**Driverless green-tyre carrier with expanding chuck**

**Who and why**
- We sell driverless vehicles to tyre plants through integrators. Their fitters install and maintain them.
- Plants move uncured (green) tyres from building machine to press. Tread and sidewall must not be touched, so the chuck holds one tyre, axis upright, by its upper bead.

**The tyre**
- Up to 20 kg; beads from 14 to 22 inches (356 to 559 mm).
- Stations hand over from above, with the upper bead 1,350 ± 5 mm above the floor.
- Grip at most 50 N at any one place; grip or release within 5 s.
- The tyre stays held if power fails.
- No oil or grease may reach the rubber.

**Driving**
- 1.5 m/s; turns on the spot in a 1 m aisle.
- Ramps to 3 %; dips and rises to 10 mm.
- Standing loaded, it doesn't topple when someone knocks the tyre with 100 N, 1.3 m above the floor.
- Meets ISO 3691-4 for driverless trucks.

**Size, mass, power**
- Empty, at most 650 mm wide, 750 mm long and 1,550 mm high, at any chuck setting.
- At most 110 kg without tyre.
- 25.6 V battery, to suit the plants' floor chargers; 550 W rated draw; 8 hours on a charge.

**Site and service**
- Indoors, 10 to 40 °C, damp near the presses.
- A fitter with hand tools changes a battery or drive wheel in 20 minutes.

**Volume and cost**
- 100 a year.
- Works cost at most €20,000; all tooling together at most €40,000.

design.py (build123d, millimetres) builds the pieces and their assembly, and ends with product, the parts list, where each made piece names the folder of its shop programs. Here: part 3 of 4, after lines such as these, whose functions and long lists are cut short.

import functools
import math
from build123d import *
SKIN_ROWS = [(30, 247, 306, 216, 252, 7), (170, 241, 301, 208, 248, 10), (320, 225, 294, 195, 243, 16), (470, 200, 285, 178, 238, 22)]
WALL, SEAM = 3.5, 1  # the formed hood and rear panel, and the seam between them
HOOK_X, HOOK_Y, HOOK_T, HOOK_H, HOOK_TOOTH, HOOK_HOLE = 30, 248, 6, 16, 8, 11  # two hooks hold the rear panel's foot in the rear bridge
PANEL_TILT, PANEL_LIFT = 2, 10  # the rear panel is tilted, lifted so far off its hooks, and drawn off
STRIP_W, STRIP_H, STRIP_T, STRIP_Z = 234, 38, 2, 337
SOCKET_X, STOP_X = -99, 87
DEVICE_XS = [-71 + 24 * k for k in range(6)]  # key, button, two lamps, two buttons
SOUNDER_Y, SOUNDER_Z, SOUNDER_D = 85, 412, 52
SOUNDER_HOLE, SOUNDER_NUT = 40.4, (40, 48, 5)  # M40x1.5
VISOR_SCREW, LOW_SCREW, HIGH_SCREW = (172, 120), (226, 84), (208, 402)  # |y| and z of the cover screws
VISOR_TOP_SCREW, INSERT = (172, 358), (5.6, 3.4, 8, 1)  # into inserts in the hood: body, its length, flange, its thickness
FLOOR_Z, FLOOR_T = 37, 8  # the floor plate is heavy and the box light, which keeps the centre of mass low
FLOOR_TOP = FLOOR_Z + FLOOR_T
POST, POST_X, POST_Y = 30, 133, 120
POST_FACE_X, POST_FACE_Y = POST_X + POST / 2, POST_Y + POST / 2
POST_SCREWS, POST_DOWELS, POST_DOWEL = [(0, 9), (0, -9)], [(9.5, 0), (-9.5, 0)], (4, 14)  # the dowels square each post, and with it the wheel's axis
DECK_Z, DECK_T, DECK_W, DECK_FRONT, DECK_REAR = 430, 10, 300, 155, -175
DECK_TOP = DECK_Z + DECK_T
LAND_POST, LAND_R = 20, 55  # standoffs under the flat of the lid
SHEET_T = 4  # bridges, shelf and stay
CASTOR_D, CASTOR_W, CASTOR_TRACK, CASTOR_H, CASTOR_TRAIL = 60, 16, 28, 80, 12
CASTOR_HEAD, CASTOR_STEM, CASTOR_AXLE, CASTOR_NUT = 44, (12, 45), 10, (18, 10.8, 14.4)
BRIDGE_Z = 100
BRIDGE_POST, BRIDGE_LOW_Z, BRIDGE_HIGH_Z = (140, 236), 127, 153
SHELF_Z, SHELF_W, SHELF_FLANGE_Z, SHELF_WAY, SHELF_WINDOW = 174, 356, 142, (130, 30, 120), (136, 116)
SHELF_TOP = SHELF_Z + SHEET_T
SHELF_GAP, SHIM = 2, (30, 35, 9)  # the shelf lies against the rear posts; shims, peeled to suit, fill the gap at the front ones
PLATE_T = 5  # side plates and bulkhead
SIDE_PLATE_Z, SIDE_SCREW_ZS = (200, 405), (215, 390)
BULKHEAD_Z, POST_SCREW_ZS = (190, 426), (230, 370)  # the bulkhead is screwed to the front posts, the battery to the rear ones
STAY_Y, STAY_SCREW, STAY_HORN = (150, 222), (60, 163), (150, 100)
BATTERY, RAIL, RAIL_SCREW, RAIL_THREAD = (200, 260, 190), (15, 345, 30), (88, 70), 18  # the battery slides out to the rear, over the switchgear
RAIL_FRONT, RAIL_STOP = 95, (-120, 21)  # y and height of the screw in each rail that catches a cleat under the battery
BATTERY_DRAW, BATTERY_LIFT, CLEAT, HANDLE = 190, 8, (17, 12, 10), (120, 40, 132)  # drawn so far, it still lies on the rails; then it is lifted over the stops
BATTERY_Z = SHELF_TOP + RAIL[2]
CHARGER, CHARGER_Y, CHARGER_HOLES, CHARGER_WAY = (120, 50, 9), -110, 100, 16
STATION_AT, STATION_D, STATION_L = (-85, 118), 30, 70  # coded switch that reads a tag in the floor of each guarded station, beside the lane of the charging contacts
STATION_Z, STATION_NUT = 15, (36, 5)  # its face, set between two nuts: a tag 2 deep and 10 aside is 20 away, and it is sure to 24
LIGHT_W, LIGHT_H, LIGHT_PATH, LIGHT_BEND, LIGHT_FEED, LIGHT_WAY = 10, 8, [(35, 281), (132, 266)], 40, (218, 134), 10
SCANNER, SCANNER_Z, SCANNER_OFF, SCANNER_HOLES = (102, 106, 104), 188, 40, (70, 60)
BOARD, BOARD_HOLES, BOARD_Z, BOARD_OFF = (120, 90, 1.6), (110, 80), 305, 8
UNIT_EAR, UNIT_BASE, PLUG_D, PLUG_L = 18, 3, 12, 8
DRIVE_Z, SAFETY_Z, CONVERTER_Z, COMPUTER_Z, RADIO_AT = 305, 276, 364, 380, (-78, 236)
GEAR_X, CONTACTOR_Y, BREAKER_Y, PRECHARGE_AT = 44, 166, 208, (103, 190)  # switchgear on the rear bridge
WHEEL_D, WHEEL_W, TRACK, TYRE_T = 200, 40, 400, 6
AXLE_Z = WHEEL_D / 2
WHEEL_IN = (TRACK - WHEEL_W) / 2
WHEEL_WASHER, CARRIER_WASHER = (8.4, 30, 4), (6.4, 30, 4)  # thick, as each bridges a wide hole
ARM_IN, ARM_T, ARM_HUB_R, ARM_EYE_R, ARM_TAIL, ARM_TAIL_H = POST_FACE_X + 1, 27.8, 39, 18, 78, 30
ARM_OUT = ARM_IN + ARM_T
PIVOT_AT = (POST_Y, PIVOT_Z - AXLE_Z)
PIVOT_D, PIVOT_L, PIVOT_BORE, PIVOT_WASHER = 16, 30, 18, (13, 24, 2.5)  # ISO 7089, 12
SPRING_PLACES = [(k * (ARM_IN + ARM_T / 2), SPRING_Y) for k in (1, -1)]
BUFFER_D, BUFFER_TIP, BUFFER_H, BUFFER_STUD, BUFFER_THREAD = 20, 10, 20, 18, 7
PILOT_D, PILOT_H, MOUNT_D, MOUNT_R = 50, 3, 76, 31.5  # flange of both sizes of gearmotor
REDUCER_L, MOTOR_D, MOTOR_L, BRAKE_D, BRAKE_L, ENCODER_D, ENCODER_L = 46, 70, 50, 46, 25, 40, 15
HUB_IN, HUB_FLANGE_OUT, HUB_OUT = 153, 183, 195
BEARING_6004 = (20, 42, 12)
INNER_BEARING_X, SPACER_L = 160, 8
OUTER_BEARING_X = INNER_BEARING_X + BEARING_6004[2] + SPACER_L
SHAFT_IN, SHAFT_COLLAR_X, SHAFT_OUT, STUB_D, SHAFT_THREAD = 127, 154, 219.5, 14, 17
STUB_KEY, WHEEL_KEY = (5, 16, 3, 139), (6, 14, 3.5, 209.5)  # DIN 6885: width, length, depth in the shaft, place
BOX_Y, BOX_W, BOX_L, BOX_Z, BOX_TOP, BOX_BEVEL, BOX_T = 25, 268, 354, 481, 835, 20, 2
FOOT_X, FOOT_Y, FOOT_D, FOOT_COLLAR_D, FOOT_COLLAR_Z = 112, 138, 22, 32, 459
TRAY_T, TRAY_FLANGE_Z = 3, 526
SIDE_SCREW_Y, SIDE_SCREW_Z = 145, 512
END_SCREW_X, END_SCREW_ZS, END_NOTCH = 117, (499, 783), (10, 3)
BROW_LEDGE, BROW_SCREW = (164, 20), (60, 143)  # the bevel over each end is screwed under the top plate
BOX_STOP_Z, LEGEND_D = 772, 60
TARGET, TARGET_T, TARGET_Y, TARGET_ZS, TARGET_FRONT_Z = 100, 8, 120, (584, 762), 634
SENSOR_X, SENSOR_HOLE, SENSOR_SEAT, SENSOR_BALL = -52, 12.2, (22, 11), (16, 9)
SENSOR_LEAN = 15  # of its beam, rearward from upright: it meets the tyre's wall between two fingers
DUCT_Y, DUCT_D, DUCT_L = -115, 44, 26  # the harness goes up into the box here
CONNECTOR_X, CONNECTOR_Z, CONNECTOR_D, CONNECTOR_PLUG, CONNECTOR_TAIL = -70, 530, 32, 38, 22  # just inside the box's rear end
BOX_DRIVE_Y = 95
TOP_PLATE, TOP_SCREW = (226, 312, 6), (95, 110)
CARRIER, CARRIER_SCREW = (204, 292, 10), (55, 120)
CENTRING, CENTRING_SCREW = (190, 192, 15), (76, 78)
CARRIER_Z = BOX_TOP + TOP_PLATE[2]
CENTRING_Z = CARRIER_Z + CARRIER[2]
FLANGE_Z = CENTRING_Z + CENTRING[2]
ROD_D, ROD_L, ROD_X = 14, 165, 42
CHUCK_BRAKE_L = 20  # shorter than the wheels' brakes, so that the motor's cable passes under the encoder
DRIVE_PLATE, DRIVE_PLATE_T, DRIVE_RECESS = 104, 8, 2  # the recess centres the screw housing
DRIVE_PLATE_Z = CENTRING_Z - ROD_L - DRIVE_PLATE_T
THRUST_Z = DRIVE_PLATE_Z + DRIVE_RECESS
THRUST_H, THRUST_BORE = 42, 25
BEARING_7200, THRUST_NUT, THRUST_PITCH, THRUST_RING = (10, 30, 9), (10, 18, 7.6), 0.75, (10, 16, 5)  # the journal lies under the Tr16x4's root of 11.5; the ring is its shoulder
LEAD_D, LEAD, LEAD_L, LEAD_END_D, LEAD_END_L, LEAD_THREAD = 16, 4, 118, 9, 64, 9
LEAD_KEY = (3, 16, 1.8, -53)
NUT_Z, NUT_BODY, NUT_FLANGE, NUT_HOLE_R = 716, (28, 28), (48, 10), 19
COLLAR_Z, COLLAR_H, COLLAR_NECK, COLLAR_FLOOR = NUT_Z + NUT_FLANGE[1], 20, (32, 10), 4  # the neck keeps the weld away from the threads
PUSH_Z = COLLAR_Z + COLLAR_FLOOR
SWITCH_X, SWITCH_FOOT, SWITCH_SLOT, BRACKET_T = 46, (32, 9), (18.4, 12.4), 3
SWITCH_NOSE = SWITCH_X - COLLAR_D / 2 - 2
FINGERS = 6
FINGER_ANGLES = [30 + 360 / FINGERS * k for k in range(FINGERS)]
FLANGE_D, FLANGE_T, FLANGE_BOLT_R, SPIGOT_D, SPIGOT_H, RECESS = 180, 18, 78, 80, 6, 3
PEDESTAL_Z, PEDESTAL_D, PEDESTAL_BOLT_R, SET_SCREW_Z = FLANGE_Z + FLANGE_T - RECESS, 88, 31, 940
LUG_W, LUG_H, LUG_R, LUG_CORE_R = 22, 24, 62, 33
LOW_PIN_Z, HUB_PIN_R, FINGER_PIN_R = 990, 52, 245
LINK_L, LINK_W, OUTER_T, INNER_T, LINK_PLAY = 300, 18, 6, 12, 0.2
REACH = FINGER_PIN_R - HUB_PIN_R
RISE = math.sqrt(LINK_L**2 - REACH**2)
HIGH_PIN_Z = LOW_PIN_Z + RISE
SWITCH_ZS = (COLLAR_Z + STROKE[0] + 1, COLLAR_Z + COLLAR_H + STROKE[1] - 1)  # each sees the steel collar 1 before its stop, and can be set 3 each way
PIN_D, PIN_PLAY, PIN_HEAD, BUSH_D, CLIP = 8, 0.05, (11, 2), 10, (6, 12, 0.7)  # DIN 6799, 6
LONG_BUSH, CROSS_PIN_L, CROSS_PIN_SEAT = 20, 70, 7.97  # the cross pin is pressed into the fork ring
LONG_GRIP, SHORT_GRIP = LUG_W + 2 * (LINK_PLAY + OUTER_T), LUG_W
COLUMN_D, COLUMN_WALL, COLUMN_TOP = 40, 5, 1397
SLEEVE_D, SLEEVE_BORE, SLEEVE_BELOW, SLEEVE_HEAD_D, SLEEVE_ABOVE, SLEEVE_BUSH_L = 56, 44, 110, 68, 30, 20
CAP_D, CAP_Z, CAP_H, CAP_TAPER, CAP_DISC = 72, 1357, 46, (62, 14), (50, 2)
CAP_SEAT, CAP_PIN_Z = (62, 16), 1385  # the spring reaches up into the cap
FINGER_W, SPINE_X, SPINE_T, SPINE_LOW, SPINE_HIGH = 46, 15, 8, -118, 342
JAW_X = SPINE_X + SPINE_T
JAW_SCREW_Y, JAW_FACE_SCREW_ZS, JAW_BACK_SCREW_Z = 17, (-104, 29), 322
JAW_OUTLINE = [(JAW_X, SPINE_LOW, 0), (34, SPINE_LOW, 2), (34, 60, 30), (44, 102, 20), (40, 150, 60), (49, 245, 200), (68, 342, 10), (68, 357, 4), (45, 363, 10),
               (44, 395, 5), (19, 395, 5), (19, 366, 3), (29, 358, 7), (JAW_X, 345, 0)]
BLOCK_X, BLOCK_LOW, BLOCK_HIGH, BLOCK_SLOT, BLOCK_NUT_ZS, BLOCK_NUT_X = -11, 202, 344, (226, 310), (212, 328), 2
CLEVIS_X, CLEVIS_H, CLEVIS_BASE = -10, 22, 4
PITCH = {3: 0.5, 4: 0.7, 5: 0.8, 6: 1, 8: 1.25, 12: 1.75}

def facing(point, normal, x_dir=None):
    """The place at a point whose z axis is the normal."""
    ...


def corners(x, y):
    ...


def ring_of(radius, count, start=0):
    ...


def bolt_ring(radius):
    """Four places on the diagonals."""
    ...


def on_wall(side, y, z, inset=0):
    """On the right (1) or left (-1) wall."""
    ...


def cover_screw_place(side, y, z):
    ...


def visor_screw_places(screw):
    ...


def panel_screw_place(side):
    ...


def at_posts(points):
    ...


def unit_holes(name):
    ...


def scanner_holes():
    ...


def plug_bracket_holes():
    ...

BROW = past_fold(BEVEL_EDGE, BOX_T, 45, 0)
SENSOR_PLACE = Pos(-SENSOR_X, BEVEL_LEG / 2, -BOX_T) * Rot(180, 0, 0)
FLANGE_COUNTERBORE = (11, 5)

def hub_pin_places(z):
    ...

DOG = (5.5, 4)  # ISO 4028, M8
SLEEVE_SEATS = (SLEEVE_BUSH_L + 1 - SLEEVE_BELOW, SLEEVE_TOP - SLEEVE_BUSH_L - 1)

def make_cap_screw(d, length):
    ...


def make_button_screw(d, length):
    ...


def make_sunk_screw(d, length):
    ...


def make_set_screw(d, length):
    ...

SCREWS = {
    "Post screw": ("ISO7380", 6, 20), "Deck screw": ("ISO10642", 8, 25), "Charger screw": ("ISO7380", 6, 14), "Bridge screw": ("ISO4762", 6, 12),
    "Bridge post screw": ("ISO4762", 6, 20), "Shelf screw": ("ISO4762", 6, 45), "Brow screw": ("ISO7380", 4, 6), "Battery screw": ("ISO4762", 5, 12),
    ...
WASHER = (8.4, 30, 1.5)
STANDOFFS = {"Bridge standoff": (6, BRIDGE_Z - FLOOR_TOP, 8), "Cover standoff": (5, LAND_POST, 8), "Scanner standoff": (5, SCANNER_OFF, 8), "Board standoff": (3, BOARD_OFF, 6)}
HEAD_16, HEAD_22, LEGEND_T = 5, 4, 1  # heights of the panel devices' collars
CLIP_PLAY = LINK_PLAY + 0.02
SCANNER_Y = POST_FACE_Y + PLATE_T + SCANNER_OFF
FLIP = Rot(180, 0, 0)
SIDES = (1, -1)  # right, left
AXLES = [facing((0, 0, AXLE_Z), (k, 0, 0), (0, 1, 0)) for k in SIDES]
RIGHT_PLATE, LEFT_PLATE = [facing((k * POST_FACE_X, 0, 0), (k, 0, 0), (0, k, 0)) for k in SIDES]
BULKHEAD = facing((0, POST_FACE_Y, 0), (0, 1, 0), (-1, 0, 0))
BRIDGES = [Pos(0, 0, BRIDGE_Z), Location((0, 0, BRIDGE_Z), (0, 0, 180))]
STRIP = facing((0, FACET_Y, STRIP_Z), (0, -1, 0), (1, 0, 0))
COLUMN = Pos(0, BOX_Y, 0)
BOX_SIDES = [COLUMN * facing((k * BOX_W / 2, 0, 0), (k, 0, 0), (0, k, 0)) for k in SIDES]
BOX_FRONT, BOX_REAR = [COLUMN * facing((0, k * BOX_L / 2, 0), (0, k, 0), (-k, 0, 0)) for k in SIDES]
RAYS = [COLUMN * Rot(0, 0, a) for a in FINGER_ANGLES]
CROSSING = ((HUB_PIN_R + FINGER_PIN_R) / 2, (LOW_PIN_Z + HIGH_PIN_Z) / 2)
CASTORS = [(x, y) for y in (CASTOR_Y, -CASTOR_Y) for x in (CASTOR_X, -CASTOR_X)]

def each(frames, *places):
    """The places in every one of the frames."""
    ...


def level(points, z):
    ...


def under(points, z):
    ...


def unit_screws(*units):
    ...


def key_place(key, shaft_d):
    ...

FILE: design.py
def chassis_places():
    posts, feet, tails = corners(POST_X, POST_Y), corners(*BRIDGE_POST), SPRING_PLACES
    through_posts = lambda z: each(BRIDGES, *[facing((k * POST_X, POST_FACE_Y + SHEET_T, z - BRIDGE_Z), (0, 1, 0)) for k in SIDES])
    shelf_nuts = [facing((k * POST_X, way * (POST_Y - POST / 2 - SHEET_T - gap), BRIDGE_HIGH_Z), (0, -way, 0)) for way, gap in ((1, SHELF_GAP), (-1, 0)) for k in SIDES]
    return {
        "Floor plate": [Pos(0, 0, FLOOR_Z)], "Post": [Location((x, y, FLOOR_TOP), (0, 0, 180 * (x < 0))) for x, y in posts], "Post screw": under(at_posts(POST_SCREWS), FLOOR_Z),
        "Post dowel": level(at_posts(POST_DOWELS), FLOOR_Z), "Station switch": level([STATION_AT], STATION_Z), "Station nut": under([STATION_AT], FLOOR_Z) + level([STATION_AT], FLOOR_TOP),
        "Charge block": [Pos(0, CHARGER_Y, FLOOR_Z)], "Charge pad": level([(k * CHARGER_HOLES / 4, CHARGER_Y) for k in SIDES], FLOOR_Z - CHARGER[2]),
        "Charger screw": level([(k * CHARGER_HOLES / 2, CHARGER_Y) for k in SIDES], FLOOR_TOP),
        "Floor light": each([Pos(0, 0, FLOOR_Z - LIGHT_H / 2)], Rot(0, 0, 0), Rot(0, 180, 0), Rot(180, 0, 0), Rot(0, 0, 180)),
        "Light lead bush": level(corners(*LIGHT_FEED), FLOOR_TOP), "Shelf shim": [facing((k * POST_X, POST_Y - POST / 2, BRIDGE_HIGH_Z), (0, -1, 0), (1, 0, 0)) for k in SIDES],
        "Charge lead bush": [Pos(0, CHARGER_Y, FLOOR_TOP)], "Shelf liner": level([(k * SHELF_WAY[0], 0) for k in SIDES], SHELF_TOP),
        "Floor buffer screw": under(tails, FLOOR_Z), "Shelf buffer screw": level(tails, SHELF_TOP), "Shelf nut": shelf_nuts,
        "Battery rail": level([(k * RAIL_SCREW[0], 0) for k in SIDES], SHELF_TOP), "Rail screw": under(corners(*RAIL_SCREW), SHELF_Z),
        "Battery stop": [facing((k * (RAIL_SCREW[0] - RAIL[0] / 2), RAIL_STOP[0], SHELF_TOP + RAIL_STOP[1]), (-k, 0, 0)) for k in SIDES],
        "Floor buffer": level(tails, FLOOR_TOP), "Arm buffer": level(tails, AXLE_Z + ARM_TAIL_H / 2), "Shelf buffer": under(tails, SHELF_Z),
        "Wheel spring": level(tails, AXLE_Z + ARM_TAIL_H / 2), "Shelf": [Pos(0, 0, SHELF_Z)],
        "Front bridge": BRIDGES[:1], "Rear bridge": BRIDGES[1:], "Bridge standoff": level(feet, FLOOR_TOP), "Bridge screw": level(feet, BRIDGE_Z + SHEET_T),
        "Bridge post screw": through_posts(BRIDGE_LOW_Z), "Shelf screw": through_posts(BRIDGE_HIGH_Z),
        "Castor plate": level(CASTORS, CASTOR_H), "Castor fork": level(CASTORS, CASTOR_H), "Castor riser": level(CASTORS, CASTOR_H), "Castor nut": level(CASTORS, BRIDGE_Z + SHEET_T),
        "Castor wheel": [facing((x + k * CASTOR_TRACK / 2, y - CASTOR_TRAIL, CASTOR_D / 2), (k, 0, 0)) for x, y in CASTORS for k in SIDES],
        "Deck": [Pos(0, 0, DECK_Z)], "Deck screw": level(posts, DECK_TOP),
        "Cover stay": [Location((0, 0, DECK_Z - SHEET_T), (0, 0, 180))], "Stay screw": under(corners(*STAY_SCREW)[2:], DECK_Z - SHEET_T),
        "Right plate": [RIGHT_PLATE], "Left plate": [LEFT_PLATE], "Bulkhead": [BULKHEAD],
        "Side plate screw": each([RIGHT_PLATE, LEFT_PLATE], *level([(k * POST_Y, z) for k in SIDES for z in SIDE_SCREW_ZS], PLATE_T)),
        "Bulkhead screw": each([BULKHEAD], *level([(k * POST_X, z) for k in SIDES for z in POST_SCREW_ZS], PLATE_T)),
    }


def electric_places():
    drives = [*each([RIGHT_PLATE, LEFT_PLATE], Pos(0, DRIVE_Z, 0) * Rot(0, 180, 0)), COLUMN * Pos(0, BOX_DRIVE_Y, BOX_Z + TRAY_T)]
    contactors = each(BRIDGES[1:], *level([(k * GEAR_X, CONTACTOR_Y) for k in SIDES], SHEET_T))
    breaker, block = each(BRIDGES[1:], *level([(k * GEAR_X, BREAKER_Y) for k in SIDES], SHEET_T))
    precharge = BRIDGES[1] * Location((*PRECHARGE_AT, SHEET_T), (0, 0, 90))
    safety, converter = [LEFT_PLATE * Pos(0, z, PLATE_T) for z in (SAFETY_Z, CONVERTER_Z)]
    computer, radio = BULKHEAD * Pos(0, COMPUTER_Z, PLATE_T), BULKHEAD * Pos(-RADIO_AT[0], RADIO_AT[1], PLATE_T)
    board_holes = [(x, BOARD_Z + y) for x, y in corners(BOARD_HOLES[0] / 2, BOARD_HOLES[1] / 2)]
    return {
        "Battery": [Pos(0, -POST_FACE_Y, BATTERY_Z)], "Battery screw": [facing((k * POST_X, -POST_FACE_Y - UNIT_BASE, z), (0, -1, 0)) for k in SIDES for z in POST_SCREW_ZS],
        "Motor drive": drives, "Contactor": contactors, "Breaker": [breaker], "Distribution block": [block], "Precharge resistor": [precharge],
        "Safety controller": [safety], "Converter": [converter], "Computer": [computer], "Radio": [radio],
        "Switchgear screw": unit_screws(*[("Contactor", place) for place in contactors], ("Breaker", breaker), ("Distribution block", block), ("Precharge resistor", precharge)),
        "Right plate screw": unit_screws(("Motor drive", drives[0])), "Box drive screw": unit_screws(("Motor drive", drives[2])),
        "Box drive nut": each(drives[2:], *under(unit_holes("Motor drive"), -TRAY_T)),
        "Left plate screw": unit_screws(("Motor drive", drives[1]), ("Safety controller", safety), ("Converter", converter)),
        "Computer screw": unit_screws(("Computer", computer), ("Radio", radio)),
        "Light board": [RIGHT_PLATE * Pos(0, BOARD_Z, PLATE_T + BOARD_OFF)], "Board standoff": each([RIGHT_PLATE], *level(board_holes, PLATE_T)),
        "Board screw": each([RIGHT_PLATE], *level(board_holes, PLATE_T + BOARD_OFF + BOARD[2])),
        "Scanner": [Pos(0, SCANNER_Y, SCANNER_Z)], "Scanner optics": [Pos(0, SCANNER_Y + SCANNER[1] / 2, SCANNER_Z)],
        "Scanner standoff": each([BULKHEAD], *under(scanner_holes(), PLATE_T + SCANNER_OFF)), "Scanner screw": each([BULKHEAD], *under(scanner_holes(), 0)),
    }


def drive_places():
    out = lambda *distances: each(AXLES, *[Pos(0, 0, z) for z in distances])
    motor_back, wheel_face = ARM_IN - REDUCER_L - MOTOR_L, WHEEL_IN + WHEEL_W
    pivots = [Pos(0, *PIVOT_AT) * axle for axle in AXLES]
    return {
        "Swing arm": [AXLES[0] * Pos(0, 0, ARM_IN), AXLES[1] * Pos(0, 0, ARM_OUT) * FLIP], "Pivot bush": each(pivots, Pos(0, 0, ARM_OUT), Pos(0, 0, ARM_IN) * FLIP),
        "Pivot screw": each(pivots, Pos(0, 0, POST_FACE_X)), "Pivot washer": each(pivots, Pos(0, 0, POST_FACE_X - PIVOT_WASHER[2])),
        "Hub housing": out(0), "Hub screw": each(AXLES, *level(bolt_ring(MOUNT_R), HUB_FLANGE_OUT)), "Circlip": out(OUTER_BEARING_X - 1.75),
        "Wheel bearing inner": out(INNER_BEARING_X, OUTER_BEARING_X), "Wheel bearing outer": out(INNER_BEARING_X, OUTER_BEARING_X),
        "Bearing spacer": out(OUTER_BEARING_X - SPACER_L, OUTER_BEARING_X + BEARING_6004[2]), "Wheel shaft": out(0),
        "Stub key": each(AXLES, key_place(STUB_KEY, STUB_D)), "Wheel key": each(AXLES, key_place(WHEEL_KEY, BEARING_6004[0])),
        "Wheel": out(WHEEL_IN), "Tyre": out(WHEEL_IN), "Wheel washer": out(wheel_face), "Wheel screw": out(wheel_face + WHEEL_WASHER[2]),
        "Wheel reducer": out(ARM_IN), "Wheel reducer output": out(ARM_IN), "Wheel stator": out(ARM_IN), "Wheel rotor": out(ARM_IN),
        "Wheel brake": out(motor_back), "Wheel encoder": out(motor_back - BRAKE_L),
    }


def cover_places():
    on_strip = lambda xs, z=0: each([STRIP], *level([(x, 0) for x in xs], STRIP_T + z))
    key, start, lamp_1, lamp_2, button_2, button_3 = DEVICE_XS
    buttons = (start, button_2, button_3)
    stops = [*on_strip([STOP_X], LEGEND_T), *each(BOX_SIDES, Pos(0, BOX_STOP_Z, LEGEND_T))]
    sounder, halves = on_wall(1, SOUNDER_Y, SOUNDER_Z), [Pos(0, 0, FLOOR_TOP), Location((0, 0, FLOOR_TOP), (0, 0, 180))]
    return {
        "Hood": [Location()], "Lid": [Location()], "Cover screw": [cover_screw_place(k, -y, z) for k in SIDES for y, z in (LOW_SCREW, HIGH_SCREW)],
        "Cover standoff": level(ring_of(LAND_R, 3, 90), DECK_TOP), "Top cover screw": level(ring_of(LAND_R, 3, 90), DECK_TOP + LAND_POST + WALL),
        "Visor": [Location()], "Visor screw": visor_screw_places(VISOR_SCREW), "Visor top screw": visor_screw_places(VISOR_TOP_SCREW),
        "Visor insert": [on_wall(k, *VISOR_TOP_SCREW, WALL) for k in SIDES], "Sounder": [sounder], "Sounder nut": [sounder * Pos(0, 0, -WALL - 0.35) * FLIP],
        "Rear panel": [Location()], "Panel screw": [panel_screw_place(k) for k in SIDES], "Bumper": halves, "Bumper switch": halves, "Control strip": [STRIP],
        "Panel hook": [facing((k * HOOK_X - HOOK_T / 2, 0, 0), (1, 0, 0), (0, 1, 0)) for k in SIDES],
        "Service socket": on_strip([SOCKET_X]), "Key switch": on_strip([key]), "Switch key": on_strip([key], HEAD_16 - 4),
        "Push button": on_strip(buttons), "Button cap": on_strip(buttons, HEAD_16 - 4),
        "Lamp": on_strip([lamp_1, lamp_2]), "Lamp lens": on_strip([lamp_1, lamp_2], HEAD_16 - 4),
        "Strip legend": on_strip([STOP_X]), "Box legend": each(BOX_SIDES, Pos(0, BOX_STOP_Z, 0)),
        "Stop switch": stops, "Stop head": each(stops, Pos(0, 0, HEAD_22)),
        "Small panel nut": each([STRIP], *under([(x, 0) for x in DEVICE_XS], -WALL)),
        "Strip panel nut": each([STRIP], *under([(SOCKET_X, 0), (STOP_X, 0)], -WALL)), "Box panel nut": each(BOX_SIDES, *under([(0, BOX_STOP_Z)], -BOX_T)),
    }

def box_places():
    feet = corners(FOOT_X, FOOT_Y)
    end_holes = [(k * END_SCREW_X, z) for k in SIDES for z in END_SCREW_ZS]
    sensor, bracket = BOX_REAR * BROW * SENSOR_PLACE, Pos(CONNECTOR_X, DUCT_Y, BOX_Z + TRAY_T)
    connector = facing((CONNECTOR_X, DUCT_Y, CONNECTOR_Z), (-1, 0, 0), (0, 1, 0))
    return {
        "Box foot": level(feet, DECK_TOP), "Foot bolt": level(feet, BOX_Z + TRAY_T), "Box floor": [COLUMN * Pos(0, 0, BOX_Z)],
        "Harness duct": [Pos(0, DUCT_Y, BOX_Z + TRAY_T)], "Harness connector": [connector], "Connector nut": [connector * Pos(0, 0, BRACKET_T)], "Plug bracket": [bracket],
        "Plug bracket screw": each([bracket], *level(plug_bracket_holes(), BRACKET_T)), "Plug bracket nut": each([bracket], *under(plug_bracket_holes(), -TRAY_T)),
        "Box side": BOX_SIDES, "Box side screw": each(BOX_SIDES, *level([(k * SIDE_SCREW_Y, SIDE_SCREW_Z) for k in SIDES], 0)),
        "Side clinch nut": each(BOX_SIDES, *under([(k * SIDE_SCREW_Y, SIDE_SCREW_Z) for k in SIDES], -BOX_T - TRAY_T)),
        "End clinch nut": each(BOX_SIDES, *[facing((k * (BOX_L / 2 - 2 * BOX_T), z, END_SCREW_X - BOX_W / 2), (-k, 0, 0)) for k in SIDES for z in END_SCREW_ZS]),
        "Top clinch nut": each(BOX_SIDES, *[facing((k * TOP_SCREW[1], BOX_TOP - BOX_T, TOP_SCREW[0] - BOX_W / 2), (0, -1, 0)) for k in SIDES]),
        "Box front": [BOX_FRONT], "Box rear": [BOX_REAR], "Box end screw": each([BOX_FRONT, BOX_REAR], *level(end_holes, 0)),
        "Front brow": [BOX_FRONT * BROW], "Rear brow": [BOX_REAR * BROW], "Brow screw": each([COLUMN], *under(corners(*BROW_SCREW), BOX_TOP - BOX_T)),
        "Side target": [side * Pos(k * TARGET_Y, z, 0) for k, side in zip(SIDES, BOX_SIDES) for z in TARGET_ZS], "Front target": [BOX_FRONT * Pos(0, TARGET_FRONT_Z, 0)],
        "Sensor seat": [sensor], "Tyre sensor": [Location((sensor * Pos(0, 0, SENSOR_BALL[1])).position, (SENSOR_LEAN, 0, 0))], "Sensor nut": [sensor * Pos(0, 0, -BOX_T) * FLIP],
        "Top plate": [COLUMN * Pos(0, 0, BOX_TOP)], "Top plate screw": each([COLUMN], *level(corners(*TOP_SCREW), CARRIER_Z)),
        "Carrier plate": [COLUMN * Pos(0, 0, CARRIER_Z)], "Carrier washer": each([COLUMN], *level(corners(*CARRIER_SCREW), CENTRING_Z)),
        "Carrier screw": each([COLUMN], *level(corners(*CARRIER_SCREW), CENTRING_Z + CARRIER_WASHER[2])),
        "Centring plate": [COLUMN * Pos(0, 0, CENTRING_Z)], "Centring washer": each([COLUMN], *level(corners(*CENTRING_SCREW), FLANGE_Z)),
        "Centring screw": each([COLUMN], *level(corners(*CENTRING_SCREW), FLANGE_Z + WASHER[2])),
    }


def chuck_places():
    up = lambda *heights: [Pos(0, 0, z) for z in heights]
    rods, plate_top, motor_z, race = corners(ROD_X, ROD_X), DRIVE_PLATE_Z + DRIVE_PLATE_T, THRUST_Z - THRUST_H, BEARING_7200[2]
    cross_pin = lambda z: [facing((-CROSS_PIN_L / 2, 0, z), (1, 0, 0))]
    set_screw_x = COLUMN_D / 2 - DOG[1] + SCREWS["Column set screw"][2]
    about_column = {
        "Tie rod": level(rods, plate_top), "Rod top screw": level(rods, FLANGE_Z), "Rod foot screw": under(rods, DRIVE_PLATE_Z),
        "Drive plate": up(DRIVE_PLATE_Z), "Screw housing": up(THRUST_Z), "Chuck motor screw": level(bolt_ring(MOUNT_R), plate_top),
        "Chuck reducer": up(motor_z), "Chuck reducer output": up(motor_z), "Chuck stator": up(motor_z), "Chuck rotor": up(motor_z),
        "Chuck brake": up(motor_z - REDUCER_L - MOTOR_L), "Chuck encoder": up(motor_z - REDUCER_L - MOTOR_L - CHUCK_BRAKE_L),
        "Thrust bearing inner": up(THRUST_Z - race, THRUST_Z - 2 * race), "Thrust bearing outer": up(THRUST_Z - race, THRUST_Z - 2 * race),
        "Thrust ring": up(THRUST_Z), "Thrust nut": under([(0, 0)], THRUST_Z - 2 * race), "Lead screw": up(THRUST_Z), "Lead key": [Pos(0, 0, THRUST_Z) * key_place(LEAD_KEY, LEAD_END_D)],
        "Lead nut": up(NUT_Z), "Lead nut screw": under(bolt_ring(NUT_HOLE_R), NUT_Z), "Nut collar": up(COLLAR_Z), "Push tube": up(PUSH_Z),
        "Switch bracket": up(plate_top), "Bracket screw": level(corners(*SWITCH_FOOT)[::2], plate_top + BRACKET_T),
        "Limit switch": [facing((SWITCH_X, 0, z), (-1, 0, 0)) for z in SWITCH_ZS],
        "Switch inner nut": [facing((SWITCH_X, 0, z), (-1, 0, 0)) for z in SWITCH_ZS], "Switch outer nut": [facing((SWITCH_X + BRACKET_T, 0, z), (1, 0, 0)) for z in SWITCH_ZS],
        "Chuck flange": up(FLANGE_Z), "Flange screw": level(ring_of(FLANGE_BOLT_R, 12), FLANGE_Z + FLANGE_T - FLANGE_COUNTERBORE[1]),
        "Pedestal": up(PEDESTAL_Z), "Pedestal screw": under(ring_of(PEDESTAL_BOLT_R, FINGERS, FINGER_ANGLES[0]), FLANGE_Z - SPIGOT_H),
        "Lug bush": each(hub_pin_places(LOW_PIN_Z), Pos(0, 0, -LONG_BUSH / 2)),
        "Column": up(PEDESTAL_Z), "Column cuff": up(LOW_PIN_Z + LUG_H / 2), "Column set screw": [facing((k * set_screw_x, 0, SET_SCREW_Z), (k, 0, 0)) for k in SIDES],
        "Hub sleeve": up(HIGH_PIN_Z), "Fork ring": up(HIGH_PIN_Z), "Cross pin": cross_pin(HIGH_PIN_Z),
        "Sleeve bush": [Pos(0, 0, HIGH_PIN_Z + SLEEVE_SEATS[0]) * FLIP, Pos(0, 0, HIGH_PIN_Z + SLEEVE_SEATS[1])],
        "Grip spring": up(HIGH_PIN_Z + SLEEVE_ABOVE), "Cap": up(CAP_Z), "Cap pin": cross_pin(CAP_PIN_Z),
    }
    return {name: each([COLUMN], *places) for name, places in about_column.items()}


def finger_places():
    across = lambda point, y, x_dir=(1, 0, 0): facing((point[0], y, point[1]), (0, 1, 0), x_dir)
    low_hub, high_hub, low_end, high_end = [(r, z) for r in (HUB_PIN_R, FINGER_PIN_R) for z in (LOW_PIN_Z, HIGH_PIN_Z)]
    pins = lambda grip, *points: each(RAYS, *[across(point, -grip / 2) for point in points])
    clips = lambda grip, *points: each(RAYS, *[across(point, grip / 2 + CLIP_PLAY) for point in points])
    fingers = each(RAYS, Pos(FINGER_PIN_R, 0, LOW_PIN_Z))
    radial = lambda x, heights, way, ys=(JAW_SCREW_Y, -JAW_SCREW_Y): each(fingers, *[facing((x, y, z), (way, 0, 0)) for z in heights for y in ys])
    on_side = each(fingers, Rot(90, 0, 0))
    return {
        "Outer link": each(RAYS, *[across(CROSSING, y, (REACH, 0, RISE)) for y in (-LONG_GRIP / 2, LONG_GRIP / 2 - OUTER_T)]),
        "Inner link": each(RAYS, across(CROSSING, -INNER_T / 2, (REACH, 0, -RISE))),
        "Link bush": pins(INNER_T, high_hub, low_end), "Crossing bush": pins(LONG_BUSH, CROSSING),
        "Link pin": pins(LONG_GRIP, CROSSING, high_end), "Link clip": clips(LONG_GRIP, CROSSING, high_end),
        "Lug pin": pins(LONG_GRIP, low_hub), "Lug clip": each(clips(LONG_GRIP, low_hub), Location(), Pos(0, 0, -LONG_GRIP - 2 * CLIP_PLAY - CLIP[2])),
        "Fork pin": pins(SHORT_GRIP, high_hub), "Fork clip": clips(SHORT_GRIP, high_hub),
        "Clevis pin": pins(SHORT_GRIP, low_end), "Clevis clip": clips(SHORT_GRIP, low_end),
        "Spine": each(fingers, facing((SPINE_X, 0, 0), (1, 0, 0), (0, 1, 0))), "Jaw": on_side, "Slot block": on_side, "Clevis": fingers,
        "Barrel nut": each(on_side, *level([(BLOCK_NUT_X, z) for z in BLOCK_NUT_ZS], 0)), "Block screw": radial(JAW_X, BLOCK_NUT_ZS, 1, [0]),
        "Jaw face screw": radial(JAW_OUTLINE[1][0], JAW_FACE_SCREW_ZS, 1), "Jaw back screw": radial(SPINE_X, [JAW_BACK_SCREW_Z], -1),
        "Clevis screw": radial(SPINE_X - CLEVIS_BASE, [0], -1),
    }


@functools.cache
def places():
    return chassis_places() | electric_places() | drive_places() | cover_places() | box_places() | chuck_places() | finger_places()


def placed(name, piece):
    return [place * piece for place in places()[name]]


def screws(name):
    standard, d, length = SCREWS[name]
    make = {"ISO4762": make_cap_screw, "ISO7380": make_button_screw, "ISO10642": make_sunk_screw, "ISO4028": make_set_screw}[standard]
    return placed(name, make(d, length))


def copies(*names, share=(0, 1)):
    """The names of all copies, or of one of several equal shares: one side, one finger."""
    return [f"{name}-{k + 1}" for name in names for k in range(len(places()[name])) if k * share[1] // len(places()[name]) == share[0]]


def place_of(copy):
    name, number = copy.rsplit("-", 1)
    return places()[name][int(number) - 1]


def numbers(vector):
    return [round(value, 4) + 0.0 for value in vector]


def point_of(copy, x=0, y=0, z=0):
    return numbers((place_of(copy) * Pos(x, y, z)).position)


def axis_of(copy, way=1):
    return numbers(place_of(copy).z_axis.direction * way)


# ---------------------------------------------------------------- order of assembly

ABOVE, BELOW, AHEAD, BEHIND = [0, 0, 1], [0, 0, -1], [0, 1, 0], [0, -1, 0]


def put(names, way=None, travel=10):
    return [{"put": names} | ({"from": way, "travel": travel} if way else {})]


def slid(names, travel):
    """Each copy comes along its own axis; from its -z side if travel is negative."""
    ways = {}
    for name in names:
        ways.setdefault(tuple(axis_of(name, 1 if travel > 0 else -1)), []).append(name)
    return [step for way, alike in ways.items() for step in put(alike, list(way), abs(travel))]


def screwed(*names, share=(0, 1)):
    return [step for name in names for step in slid(copies(name, share=share), SCREWS[name][2] + 2)]


def clipped(names):
    return [step for name in names for step in put([name], numbers(-place_of(name).x_axis.direction), 12)]


def built(name, steps, way, travel):
    """A group that is put together on the bench, and then fitted."""
    return [{"group": name, "steps": steps}, *put(["@" + name], way, travel)]


def drive_module(k, side):
    own = lambda *names: copies(*names, share=(k, 2))
    outside, inside = axis_of(own("Wheel")[0]), axis_of(own("Wheel")[0], -1)
    (inner_1, inner_2), (outer_1, outer_2), spacers = own("Wheel bearing inner"), own("Wheel bearing outer"), own("Bearing spacer")
    shaft = put(own("Wheel shaft")) + slid(own("Stub key"), 6)
    hub = (put(own("Hub housing")) + put([inner_2, outer_2], inside, 42) + put(own("Circlip"), inside, 30) + put(spacers[:1], inside, 30) + put([inner_1, outer_1], inside, 22)
           + built(f"{side} shaft", shaft, inside, 70))
    module = (put(own("Swing arm")) + slid(own("Pivot bush"), 13) + slid(own("Arm buffer"), 12) + built(f"{side} hub", hub, outside, 55)
              + put(own(*WHEEL_MOTOR), inside, 30) + screwed("Hub screw", share=(k, 2)) + put(spacers[1:], outside, 30) + slid(own("Wheel key"), 6)
              + put(own("Wheel", "Tyre"), outside, 45) + slid(own("Wheel washer"), 5) + screwed("Wheel screw", share=(k, 2)))
    return slid(own("Pivot washer"), 5) + built(f"{side} drive", module, ABOVE, 440) + slid(own("Pivot screw"), 50)


def castor_order(k):
    own = lambda *names: copies(*names, share=(k, len(CASTORS)))
    castor = put(own("Castor plate", "Castor fork", "Castor wheel")) + slid(own("Castor riser"), 45)
    return built(f"castor {k + 1}", castor, BELOW, 90) + slid(own("Castor nut"), 18)


def chassis_order():
    switchgear = slid(copies("Contactor", "Breaker", "Distribution block", "Precharge resistor"), 10) + screwed("Switchgear screw")
    right = put(copies("Right plate")) + slid(["Motor drive-1"], 10) + screwed("Right plate screw") + slid(copies("Board standoff"), 8) + slid(copies("Light board"), 10) + screwed("Board screw")
    left = put(copies("Left plate")) + slid(["Motor drive-2", "Safety controller-1", "Converter-1"], 10) + screwed("Left plate screw")
    scanner = put(copies("Scanner", "Scanner optics")) + slid(copies("Scanner standoff"), 10)
    bulkhead = put(copies("Bulkhead")) + slid(copies("Computer", "Radio"), 10) + screwed("Computer screw") + built("scanner", scanner, AHEAD, 60) + screwed("Scanner screw")
    shelf = put(copies("Shelf")) + slid(copies("Shelf nut", "Shelf liner", "Shelf buffer", "Battery rail"), 8) + screwed("Shelf buffer screw", "Rail screw", "Battery stop")
    deck = put(copies("Deck")) + put(copies("Cover stay"), BELOW) + screwed("Stay screw") + slid(copies("Cover standoff"), 10)
    posts = [step for k in range(4) for step in built(f"post {k + 1}", put([f"Post-{k + 1}"]) + slid(copies("Post dowel", share=(k, 4)), -8), ABOVE, 10)]
    bumpers = [step for n in (1, 2) for step in built(f"bumper {n}", put([f"Bumper-{n}"]) + put([f"Bumper switch-{n}"], BELOW, 18), ABOVE, 400)]
    station = put(copies("Station switch")) + slid(["Station nut-1"], 25)
    castors = [step for k in range(len(CASTORS)) for step in castor_order(k)]
    return (put(copies("Floor plate")) + posts + screwed("Post screw") + put(copies("Charge block", "Charge pad"), BELOW) + screwed("Charger screw")
            + built("station switch", station, BELOW, 60) + slid(["Station nut-2"], 50) + put(copies("Floor light"), BELOW)
            + slid(copies("Floor buffer", "Bridge standoff", "Light lead bush", "Charge lead bush"), 12) + screwed("Floor buffer screw")
            + drive_module(0, "right") + drive_module(1, "left") + slid(copies("Wheel spring"), 25) + bumpers
            + put(copies("Front bridge"), ABOVE, 440) + built("rear bridge", put(copies("Rear bridge")) + switchgear, ABOVE, 440) + screwed("Bridge screw", "Bridge post screw") + castors
            + [{"group": "shelf", "steps": shelf}, {"put": ["@shelf"], "path": [[0, SHELF_GAP / 2, 0], [0, 0, 300]]}] + screwed("Shelf screw") + put(copies("Shelf shim"), ABOVE, 40)
            + built("right plate", right, [1, 0, 0], 120) + built("left plate", left, [-1, 0, 0], 120)
            + screwed("Side plate screw") + built("bulkhead", bulkhead, AHEAD, 180) + screwed("Bulkhead screw") + built("deck", deck, ABOVE, 50) + screwed("Deck screw")
            + put(copies("Lid"), ABOVE, 30) + screwed("Top cover screw"))


def hood_order():
    """With visor and rear panel off and four screws out it lifts off again, and wheels, drives and controls lie open."""
    hood = put(copies("Hood")) + slid(copies("Visor insert"), -6) + slid(copies("Sounder"), 30) + slid(copies("Sounder nut"), 25)
    return built("hood", hood, ABOVE, CAP_Z + CAP_H - FLOOR_TOP) + screwed("Cover screw")


def cover_order():
    """These go on last, so each comes off with nothing else taken apart."""
    devices = [("Service socket",), ("Key switch", "Switch key")]
    panel = (put(copies("Rear panel")) + slid(copies("Control strip"), 5) + slid(copies("Strip legend"), 5) + [step for names in devices for step in put(copies(*names), BEHIND, 50)]
             + [step for k in range(3) for step in put(copies("Push button", "Button cap", share=(k, 3)), BEHIND, 50)]
             + [step for k in range(2) for step in put(copies("Lamp", "Lamp lens", share=(k, 2)), BEHIND, 50)]
             + put(["Stop switch-1", "Stop head-1"], BEHIND, 50) + slid(copies("Small panel nut", "Strip panel nut"), 45) + put(copies("Panel hook"), AHEAD, 20))
    battery = [{"put": copies("Battery"), "path": [[0, 0.5 - BATTERY_DRAW, 0], [0, 0, BATTERY_LIFT], [0, -BATTERY[1], 0]]}]
    tilt = {"at": [0, -SKIN_ROWS[0][2], BRIDGE_Z + SHEET_T / 2], "axis": [1, 0, 0], "angle": PANEL_TILT}
    return (battery + screwed("Battery screw") + put(copies("Visor"), AHEAD, 160) + screwed("Visor screw", "Visor top screw")
            + [{"group": "rear panel", "steps": panel}, {"put": ["@rear panel"], "path": [[0, 0, PANEL_LIFT], [0, -100, 0]], "turn": tilt}] + screwed("Panel screw"))


def box_order():
    floor = (put(copies("Box floor")) + slid(copies("Side clinch nut", "Box drive nut", "Plug bracket nut"), 5) + slid(["Motor drive-3", "Plug bracket-1"], 10) + screwed("Box drive screw", "Plug bracket screw")
             + slid(copies("Harness duct"), 30) + slid(copies("Harness connector"), -25) + slid(copies("Connector nut"), 25))
    steps = slid(copies("Box foot"), 30) + built("box floor", floor, ABOVE, 45) + screwed("Foot bolt")
    for k, name in enumerate(("right side", "left side")):
        own = lambda *names: copies(*names, share=(k, 2))
        side = (put(own("Box side")) + slid(own("End clinch nut", "Top clinch nut", "Side target", "Box legend"), 5)
                + slid([f"Stop switch-{k + 2}", f"Stop head-{k + 2}"], 50) + slid(own("Box panel nut"), 45))
        steps += built(name, side, axis_of(own("Box side")[0]), 60)
    top = (put(copies("Top plate")) + put(copies("Front brow", "Rear brow"), BELOW) + screwed("Brow screw")
           + put(copies("Sensor seat", "Tyre sensor"), axis_of("Sensor seat-1"), 25) + slid(copies("Sensor nut"), 25))
    return (steps + screwed("Box side screw") + built("box top", top, ABOVE, 40) + screwed("Top plate screw") + put(copies("Carrier plate"), ABOVE)
            + slid(copies("Carrier washer"), 5) + screwed("Carrier screw"))


def chuck_order():
    pedestal = put(copies("Pedestal")) + slid(copies("Lug bush"), 23)
    column = put(copies("Chuck flange")) + built("pedestal", pedestal, ABOVE, 10) + screwed("Pedestal screw") + slid(copies("Column"), 125) + screwed("Column set screw")
    bracket = put(copies("Switch bracket")) + slid(copies("Limit switch"), -25) + slid(copies("Switch inner nut", "Switch outer nut"), 25)
    actuator = (put(copies("Lead screw", "Lead nut")) + built("push tube", put(copies("Nut collar")) + slid(copies("Push tube"), 30), ABOVE, 75) + screwed("Lead nut screw")
                + put(copies("Thrust ring"), BELOW, 75) + put(copies("Drive plate"), BELOW, 75) + [step for k in (0, 1) for step in put(copies("Thrust bearing inner", "Thrust bearing outer", share=(k, 2)), BELOW, 65)]
                + slid(copies("Thrust nut"), 45) + slid(copies("Lead key"), 5) + put(copies("Screw housing"), BELOW, 65) + put(copies(*CHUCK_MOTOR), BELOW, 30)
                + screwed("Chuck motor screw") + built("switches", bracket, [1, 0, 0], 30) + screwed("Bracket screw"))
    slider = put(copies("Hub sleeve")) + put(copies("Fork ring"), BELOW, 125) + slid(copies("Sleeve bush"), 25)
    chuck = (put(copies("Centring plate")) + put(copies("Tie rod"), BELOW) + screwed("Rod top screw") + built("column", column, ABOVE, 10) + screwed("Flange screw")
             + slid(copies("Column cuff"), 400) + built("slider", slider, ABOVE, 295) + built("actuator", actuator, BELOW, 620) + screwed("Rod foot screw")
             + slid(copies("Cross pin"), 80) + slid(copies("Grip spring"), 155) + slid(copies("Cap"), 45) + slid(copies("Cap pin"), 75))
    steps = built("chuck", chuck, ABOVE, 370) + slid(copies("Centring washer"), 5) + screwed("Centring screw")
    front = put(copies("Box front")) + slid(copies("Front target"), 5)
    return steps + built("box front", front, AHEAD, 30) + put(copies("Box rear"), BEHIND, 30) + screwed("Box end screw")


def finger_order(k):
    share = (k, FINGERS)
    own = lambda *names: copies(*names, share=share)
    outward, links = axis_of(own("Spine")[0]), own("Outer link")
    block = put(own("Slot block")) + slid(own("Barrel nut"), 24)
    finger = (put(own("Spine")) + built(f"block {k + 1}", block, axis_of(own("Spine")[0], -1), 10) + put(own("Clevis"), axis_of(own("Spine")[0], -1))
              + screwed("Block screw", "Clevis screw", share=share) + put(own("Jaw"), outward, 20) + screwed("Jaw face screw", "Jaw back screw", share=share))
    arm = (put(own("Inner link")) + slid(own("Link bush", "Crossing bush"), 18) + built(f"finger {k + 1}", finger, outward, 25) + slid(own("Clevis pin"), -27)
           + slid(links[:1], -15) + slid(links[1:], 15) + slid(own("Link pin"), -39) + clipped(own("Clevis clip", "Link clip")))
    return built(f"arm {k + 1}", arm, outward, 30) + slid(own("Fork pin"), -26) + slid(own("Lug pin"), -38) + clipped(own("Fork clip", "Lug clip"))


# ---------------------------------------------------------------- parts lists

WHEEL_MOTOR = ("Wheel reducer", "Wheel reducer output", "Wheel stator", "Wheel rotor", "Wheel brake", "Wheel encoder")
CHUCK_MOTOR = ("Chuck reducer", "Chuck reducer output", "Chuck stator", "Chuck rotor", "Chuck brake", "Chuck encoder")
BRIGHT_SCREWS = ("Box end screw", "Top plate screw", "Carrier screw", "Centring screw", "Flange screw")
WHEEL_RATIO, CHUCK_RATIO = 20, 10
STEEL, STAINLESS, ALLOY, ALLOY_SHEET = "mild steel S235", "stainless steel 304", "aluminium 6061-T6", "aluminium 5052-H32"
PIN_STEEL = "alloy steel 42CrMo4"  # bar as sold, quenched and tempered to 30 HRC
WHITE, BLACK, ZINC, BRIGHT = "#ece7da plastic", "#1c1c1e paint", "zinc steel", "aluminium"


def made(folder, material, finish):
    return {"folder": folder, "material": material, "finish": finish}


def bought(name, material, finish, grams, *threads):
    return {"bought": name, "material": material, "finish": finish, "grams": grams} | ({"threads": list(threads)} if threads else {})


def thread(male, d, start, end, pitch=None):
    """A thread between two points, or between two heights on the z axis."""
    start, end = [list(p) if isinstance(p, (tuple, list)) else [0, 0, p] for p in (start, end)]
    return {"male": male, "d": d, "pitch": pitch or PITCH[d], "from": start, "to": end}


def standoff(name, grams):
    d, length, stud = STANDOFFS[name]
    return bought(f"male-female hexagon standoff M{d} x {length} + {stud}, brass", "brass", "nickel", grams, thread(True, d, 0, -stud), thread(False, d, length, length - 2 * d))


def bush(bore, outer, length, grams):
    return bought(f"plain bush {bore} x {outer} x {length}, dry-running plastic", "acetal (POM)", "dark grey plastic", grams)


def panel_nut(d, pitch, across, height, grams):
    return bought(f"thin panel nut M{d}x{pitch}, hexagon {across}, {height} thick, brass", "brass", "nickel", grams, thread(False, d, 0, height, pitch))


def key(size, grams):
    return bought(f"parallel key DIN6885 A {size[0]} x {size[0]} x {size[1]}, steel C45", "steel C45", "steel", grams)


def pieces():
    wheel_motor = "brushless servo motor 24 V 200 W with planetary reducer 20:1, hollow shaft 14, spring brake 0.3 N m and safety encoder with two outputs"
    chuck_motor = "brushless servo motor 24 V 100 W with planetary reducer 10:1, hollow shaft 9, spring brake 0.2 N m and multi-turn absolute encoder"
    castor, scanner = "twin-wheel swivel castor with stem M12 x 45, polyurethane wheels 60 x 16 on ball bearings, 80 high, 12 offset, 100 kg", "safety laser scanner 24 V 7 W, 275 degrees, with navigation data"
    lead, thrust = "lead screw set Tr16x4, ends machined, with bronze flange nut", "angular-contact ball bearing 7200, 10 x 30 x 9"
    wheel, sensor = "drive wheel 200 x 40, polyurethane 92 A cast and bonded on aluminium, bore 20 H7 with keyway", "photoelectric sensor 24 V 0.5 W, range 600, in a ball seat M12"
    charger, stop = "charging collector, two poles, 40 A, with brass inserts", "emergency stop button 22 mm, 29 mm head, twist release, 2 NC"
    switch, button, lamp = "key switch 16 mm, 30 V 5 A", "push button 16 mm, 24 V, stainless", "LED indicator lamp 16 mm, 24 V 0.5 W, green"
    mount = [thread(False, 6, (x, y, 0), (x, y, -15)) for x, y in bolt_ring(MOUNT_R)]
    small_barrel, large_barrel = thread(True, 16, 0, -16, 1), thread(True, 22, 0, -16, 1.5)
    buffer = bought("rubber stop buffer 20 x 20, one plate, tapped M6", "rubber", "black rubber", 13, thread(False, 6, 0, BUFFER_THREAD))
    short_pin = made("short_pin", PIN_STEEL, "nickel")
    target, box_end = made("target", "acrylic", "white plastic"), made("box_end", ALLOY_SHEET, BLACK)
    return {
        "Floor plate": made("floor_plate", STEEL, BLACK), "Post": made("post", ALLOY, BRIGHT), "Front bridge": made("front_bridge", STEEL, BLACK),
        "Rear bridge": made("rear_bridge", STEEL, BLACK), "Shelf": made("shelf", STEEL, ZINC), "Cover stay": made("cover_stay", STEEL, ZINC),
        "Deck": made("deck", ALLOY, BRIGHT), "Right plate": made("right_plate", ALLOY, BRIGHT), "Left plate": made("left_plate", ALLOY, BRIGHT),
        "Bulkhead": made("bulkhead", ALLOY, BLACK), "Battery rail": made("battery_rail", "acetal (POM)", "white plastic"), "Light board": made("light_board", "FR4", "green plastic"),
        "Swing arm": made("swing_arm", ALLOY, BRIGHT), "Hub housing": made("hub_housing", ALLOY, BRIGHT), "Wheel shaft": made("wheel_shaft", "steel C45", "blackened steel"),
        "Bearing spacer": made("bearing_spacer", "free-cutting steel 11SMnPb30", "blackened steel"),
        "Wheel washer": made("wheel_washer", STEEL, ZINC), "Wheel spring": made("wheel_spring", "spring steel", "blackened steel"),
        "Hood": made("hood", "ABS", WHITE), "Visor": made("visor", "ABS", "#0a0a0c plastic"), "Rear panel": made("rear_panel", "ABS", WHITE),
        "Lid": made("lid", "ABS", WHITE), "Panel hook": made("panel_hook", "ABS", WHITE), "Castor riser": made("castor_riser", "free-cutting steel 11SMnPb30", ZINC),
        "Bumper": made("bumper", "rubber EPDM", "#2a2b2e rubber"), "Control strip": made("control_strip", ALLOY_SHEET, BLACK),
        "Box foot": made("box_foot", "free-cutting steel 11SMnPb30", "blackened steel"), "Box floor": made("box_floor", STEEL, BLACK), "Plug bracket": made("plug_bracket", STEEL, ZINC),
        "Box side": made("box_side", ALLOY_SHEET, BLACK), "Box front": box_end, "Box rear": box_end,
        "Front brow": made("front_brow", ALLOY_SHEET, BLACK), "Rear brow": made("rear_brow", ALLOY_SHEET, BLACK),
        "Side target": target, "Front target": target, "Top plate": made("top_plate", STEEL, BLACK),
        "Carrier plate": made("carrier_plate", ALLOY, "#2c2d30 paint"), "Centring plate": made("centring_plate", ALLOY, "#2c2d30 paint"), "Carrier washer": made("carrier_washer", STEEL, ZINC),
        "Tie rod": made("tie_rod", "free-cutting steel 11SMnPb30", "blackened steel"), "Drive plate": made("drive_plate", STEEL, ZINC),
        "Screw housing": made("screw_housing", ALLOY, BRIGHT), "Nut collar": made("nut_collar", STEEL, "blackened steel"),
        "Push tube": made("push_tube", STEEL, "blackened steel"), "Switch bracket": made("switch_bracket", STEEL, ZINC),
        "Chuck flange": made("chuck_flange", ALLOY, BRIGHT), "Pedestal": made("pedestal", ALLOY, BRIGHT), "Column": made("column", STAINLESS, "blackened steel"),
        "Column cuff": made("column_cuff", ALLOY, BRIGHT),
        "Hub sleeve": made("hub_sleeve", ALLOY, BRIGHT), "Fork ring": made("fork_ring", ALLOY, BRIGHT), "Cap": made("cap", ALLOY, "#1a1a1c paint"),
        "Grip spring": made("grip_spring", "spring steel", "blackened steel"), "Outer link": made("outer_link", ALLOY, BRIGHT),
        "Inner link": made("inner_link", ALLOY, BRIGHT), "Link pin": made("long_pin", PIN_STEEL, "nickel"), "Lug pin": made("lug_pin", PIN_STEEL, "nickel"), "Fork pin": short_pin, "Clevis pin": short_pin,
        "Spine": made("spine", ALLOY, BRIGHT), "Jaw": made("jaw", "PA6", "#e6dfcd plastic"), "Slot block": made("slot_block", "acetal (POM)", "#202022 plastic"),
        "Clevis": made("clevis", ALLOY, "black anodised aluminium"),
        # fasteners and machine elements
        **{name: {"bought": f"{standard} M{d}x{length}", "finish": "stainless steel" if name in BRIGHT_SCREWS else "blackened steel"} for name, (standard, d, length) in SCREWS.items()},
        "Panel screw": {"bought": "ISO7380 M4x8", "finish": "#ece7da paint"},
        "Column set screw": bought("set screw with dog point ISO 4028 M8 x 25, stainless", STAINLESS, "stainless steel", 7, thread(True, 8, 0, DOG[1] - SCREWS["Column set screw"][2])),
        "Thrust nut": bought("self-locking slotted shaft nut M10x0.75, 18 x 7.6, nylon insert", STEEL, ZINC, 9, thread(False, THRUST_NUT[0], 0, THRUST_NUT[2], THRUST_PITCH)),
        "Thrust ring": bought("hardened and ground spacer ring 10 x 16 x 5", "bearing steel 100Cr6", "steel", 4.8),
        **{name: {"bought": "DIN6799 6"} for name in ("Link clip", "Lug clip", "Fork clip", "Clevis clip")},
        **{name: {"bought": "ISO4035 M12x1"} for name in ("Switch inner nut", "Switch outer nut", "Sensor nut")},
        "Castor nut": {"bought": "ISO7040 M12"}, "Pivot washer": {"bought": "ISO7089 M12"}, "End clinch nut": {"bought": "CLINCH M5"}, "Post dowel": {"bought": f"ISO2338 {POST_DOWEL[0]}x{POST_DOWEL[1]}"},
        **{name: {"bought": "CLINCH M4"} for name in ("Box drive nut", "Plug bracket nut")},
        "Visor insert": bought("flanged press-in threaded insert M4 for plastics, brass", "brass", "brass", 0.7, thread(False, 4, -INSERT[3], INSERT[1])),
        **{name: {"bought": "CLINCH M6"} for name in ("Top clinch nut", "Side clinch nut", "Shelf nut")},
        "Cross pin": bought(f"hardened dowel pin ISO 8734 {PIN_D} m6 x {CROSS_PIN_L}", "bearing steel 100Cr6", "steel", 27),
        "Cap pin": bought(f"slotted spring pin ISO 8752 {PIN_D} x {CROSS_PIN_L}, heavy duty", "spring steel", "blackened steel", 16),
        "Wheel bearing inner": {"bought": "BEARING 6004"}, "Wheel bearing outer": {"bought": "BEARING 6004"},
        "Thrust bearing inner": bought(thrust, "bearing steel 100Cr6", "steel", 9), "Thrust bearing outer": bought(thrust, "bearing steel 100Cr6", "steel", 22),
        "Shelf shim": bought("slotted laminated shim 35 x 30 x 2, slot 9, peels in layers of 0.05, stainless", STAINLESS, "stainless steel", 15),
        "Centring washer": bought("large or penny washer M8, 30 x 1.5, zinc steel", STEEL, ZINC, 8),
        "Bridge standoff": standoff("Bridge standoff", 38), "Cover standoff": standoff("Cover standoff", 9), "Scanner standoff": standoff("Scanner standoff", 18), "Board standoff": standoff("Board standoff", 2),
        "Floor buffer": buffer, "Shelf buffer": buffer, "Arm buffer": bought("conical rubber stop buffer 20 x 20, one plate, stud M6 x 18", "rubber", "black rubber", 12, thread(True, 6, 0, -BUFFER_STUD)),
        "Light lead bush": bought("push-in cable bush 10 x 7, ribbed, nylon", "PA6", "black plastic", 0.4),
        "Harness duct": bought("push-in cable duct 44 x 41, 26 long, ribbed, nylon", "PA6", "black plastic", 6),
        "Charge lead bush": bought("push-in cable bush 16 x 13, ribbed, nylon", "PA6", "black plastic", 0.7),
        "Shelf liner": bought("push-in edge guard for a cable slot 120 x 30, ribbed, nylon", "PA6", "black plastic", 3),
        "Pivot bush": bought("flanged plain bush 16 x 18 x 12, flange 24, plastic", "acetal (POM)", "dark grey plastic", 1.2),
        "Pivot screw": bought("shoulder screw 16 x 30, M12, ISO 7379, 12.9", "alloy steel 42CrMo4", "blackened steel", 92, thread(True, 12, -4, -18)),
        "Circlip": bought("bore circlip DIN 472 42 x 1.75, groove 44.5 x 1.85", "spring steel", "blackened spring steel", 5.4),
        "Stub key": key(STUB_KEY, 3), "Wheel key": key(WHEEL_KEY, 3.6), "Lead key": key(LEAD_KEY, 1.1),
        "Lug bush": bush(PIN_D, BUSH_D, LONG_BUSH, 0.8), "Crossing bush": bush(PIN_D, BUSH_D, LONG_BUSH, 0.8), "Link bush": bush(PIN_D, BUSH_D, INNER_T, 0.5),
        "Sleeve bush": bought("wrapped composite bush 40 x 44 x 20, steel with PTFE lining", "steel", "steel", 38),
        "Barrel nut": bought(f"cross dowel barrel nut M4, 8 x {LUG_W}, slotted, steel", STEEL, ZINC, 8, thread(False, 4, (-4, 0, 0), (4, 0, 0))),
        "Small panel nut": panel_nut(16, 1, 19, 2.5, 2.6), "Strip panel nut": panel_nut(22, 1.5, 27, 3, 6), "Box panel nut": panel_nut(22, 1.5, 27, 3, 6),
        "Connector nut": panel_nut(CONNECTOR_D, 1.5, 36, 4, 11), "Station nut": panel_nut(STATION_D, 1.5, *STATION_NUT, 17),
        "Wheel": bought(wheel, "aluminium", BRIGHT, 1460), "Tyre": bought(wheel, "TPU", "#3a3a3a rubber", 160),
        "Castor plate": bought(castor, STEEL, ZINC, 120, thread(True, CASTOR_STEM[0], 0, CASTOR_STEM[1])), "Castor fork": bought(castor, STEEL, ZINC, 250),
        "Castor wheel": bought(castor, "TPU", "grey rubber", 80),
        # drives
        "Wheel reducer": bought(wheel_motor, "steel", "blackened steel", 1100, *mount), "Wheel reducer output": bought(wheel_motor, "steel", "steel", 170),
        "Wheel stator": bought(wheel_motor, "aluminium", "black paint", 850), "Wheel rotor": bought(wheel_motor, "steel", "steel", 280),
        "Wheel brake": bought(wheel_motor, "steel", ZINC, 240), "Wheel encoder": bought(wheel_motor, "PBT-GF30", "black plastic", 60),
        "Chuck reducer": bought(chuck_motor, "steel", "blackened steel", 1000, *mount), "Chuck reducer output": bought(chuck_motor, "steel", "steel", 180),
        "Chuck stator": bought(chuck_motor, "aluminium", "black paint", 650), "Chuck rotor": bought(chuck_motor, "steel", "steel", 250),
        "Chuck brake": bought(chuck_motor, "steel", ZINC, 190), "Chuck encoder": bought(chuck_motor, "PBT-GF30", "black plastic", 50),
        "Lead screw": bought(lead, "steel C45", "steel", 190, thread(True, THRUST_NUT[0], -2 * BEARING_7200[2], -2 * BEARING_7200[2] - LEAD_THREAD, THRUST_PITCH)),
        "Lead nut": bought(lead, "phosphor bronze", "bronze", 230),
        # electrics
        "Battery": bought("LiFePO4 battery module 25.6 V 60 Ah, 60 A, with protection board, fuse, thermistor and CAN port", "aluminium", "#2d4f7c paint", 13000),
        "Charge block": bought(charger, "PA6-GF30", "black plastic", 70, *[thread(False, 6, (k * CHARGER_HOLES / 2, 0, 0), (k * CHARGER_HOLES / 2, 0, 1 - CHARGER[2])) for k in SIDES]),
        "Charge pad": bought(charger, "copper", "copper", 25),
        "Motor drive": bought("servo drive 24 V, 12 A rated, 25 A peak, CANopen, two-channel safe torque off that also cuts its brake output, separate logic supply and three inputs", "aluminium", "#303236 paint", 300),
        "Computer": bought("vehicle computer 24 V 15 W, passively cooled", "aluminium", "#303236 paint", 900), "Radio": bought("WLAN client 2 W, power over Ethernet", "ABS", "dark grey plastic", 120),
        "Safety controller": bought("safety controller 24 V 5 W with speed monitor for two encoders and seven safe outputs", "PC", "#e8c21a plastic", 450),
        "Converter": bought("DC-DC converter 19-36 V to 24 V, 100 W output, fused", "aluminium", BRIGHT, 280),
        "Contactor": bought("contactor 24 V coil, 50 A DC, with mirror contact", "PA6-GF30", "black plastic", 200), "Breaker": bought("circuit breaker and isolator switch 40 A DC, with 5 A tap", "PA6-GF30", "light grey plastic", 150),
        "Distribution block": bought("distribution block, two poles, 60 A, three fused ways", "PA6-GF30", "light grey plastic", 130),
        "Precharge resistor": bought("precharge resistor 47 ohm 25 W with blocking diode, aluminium-housed", "aluminium", BRIGHT, 40),
        "Station switch": bought("coded safety switch M30 x 70, threaded barrel, RFID, 24 V 1 W, two outputs, range 30", "PBT-GF30", "#e8c21a plastic", 75, thread(True, STATION_D, 0, STATION_L, 1.5)),
        "Bumper switch": bought("ribbon safety switch 14 x 4, 24 V, two-wire with 8k2 end resistor, self-adhesive", "PVC", "black plastic", 75),
        "Scanner": bought(scanner, "aluminium", "#e8c21a paint", 950, *[thread(False, 5, (x, 0, z - SCANNER_Z), (x, 10, z - SCANNER_Z)) for x, z in scanner_holes()]),
        "Scanner optics": bought(scanner, "PC", "#141418 plastic", 200),
        "Floor light": bought("LED light strip 24 V 3 W, blue, potted, self-adhesive", "PC", "#2a3cff plastic", 35),
        "Sounder": bought("panel sounder 24 V 1 W, M40x1.5", "ABS", "#2a2b2e plastic", 45, thread(True, SOUNDER_NUT[0], 0, -24, 1.5)),
        "Sounder nut": bought("slotted ring nut M40x1.5, 48 x 5, nylon", "PA6", "black plastic", 3, thread(False, SOUNDER_NUT[0], 0, SOUNDER_NUT[2], 1.5)),
        "Service socket": bought("Ethernet panel socket 22 mm with cap", "brass", "nickel", 30, large_barrel),
        "Key switch": bought(switch, "brass", "nickel", 22, small_barrel), "Switch key": bought(switch, "PA6", "black plastic", 5),
        "Push button": bought(button, "stainless steel", "stainless steel", 18, small_barrel), "Button cap": bought(button, "stainless steel", "stainless steel", 2),
        "Lamp": bought(lamp, "brass", "nickel", 14, small_barrel), "Lamp lens": bought(lamp, "PC", "#35e06a plastic", 1),
        "Stop switch": bought(stop, "PA6", "#e8b41a plastic", 40, large_barrel), "Stop head": bought(stop, "PA6", "#c0281e plastic", 8),
        "Strip legend": bought("stop legend plate 56 x 36, yellow", "PVC", "#e8b41a plastic", 2), "Box legend": bought("stop legend plate 60 round, yellow", "PVC", "#e8b41a plastic", 3),
        "Sensor seat": bought(sensor, "stainless steel", "chrome", 30, thread(True, 12, 0, -22, 1)), "Tyre sensor": bought(sensor, "stainless steel", "chrome", 8),
        "Limit switch": bought("inductive proximity switch M12, 24 V, 4 mm", "brass", "nickel", 25, thread(True, 12, -20, SWITCH_NOSE, 1)),
        "Harness connector": bought("round harness connector M32, 2 power poles 20 A and 14 signal poles, plug and socket", "aluminium", "nickel", 140, thread(True, CONNECTOR_D, 0, CONNECTOR_TAIL, 1.5)),
    }

# ---------------------------------------------------------------- what moves, and what is joined

SIDE_NAMES = ("right", "left")
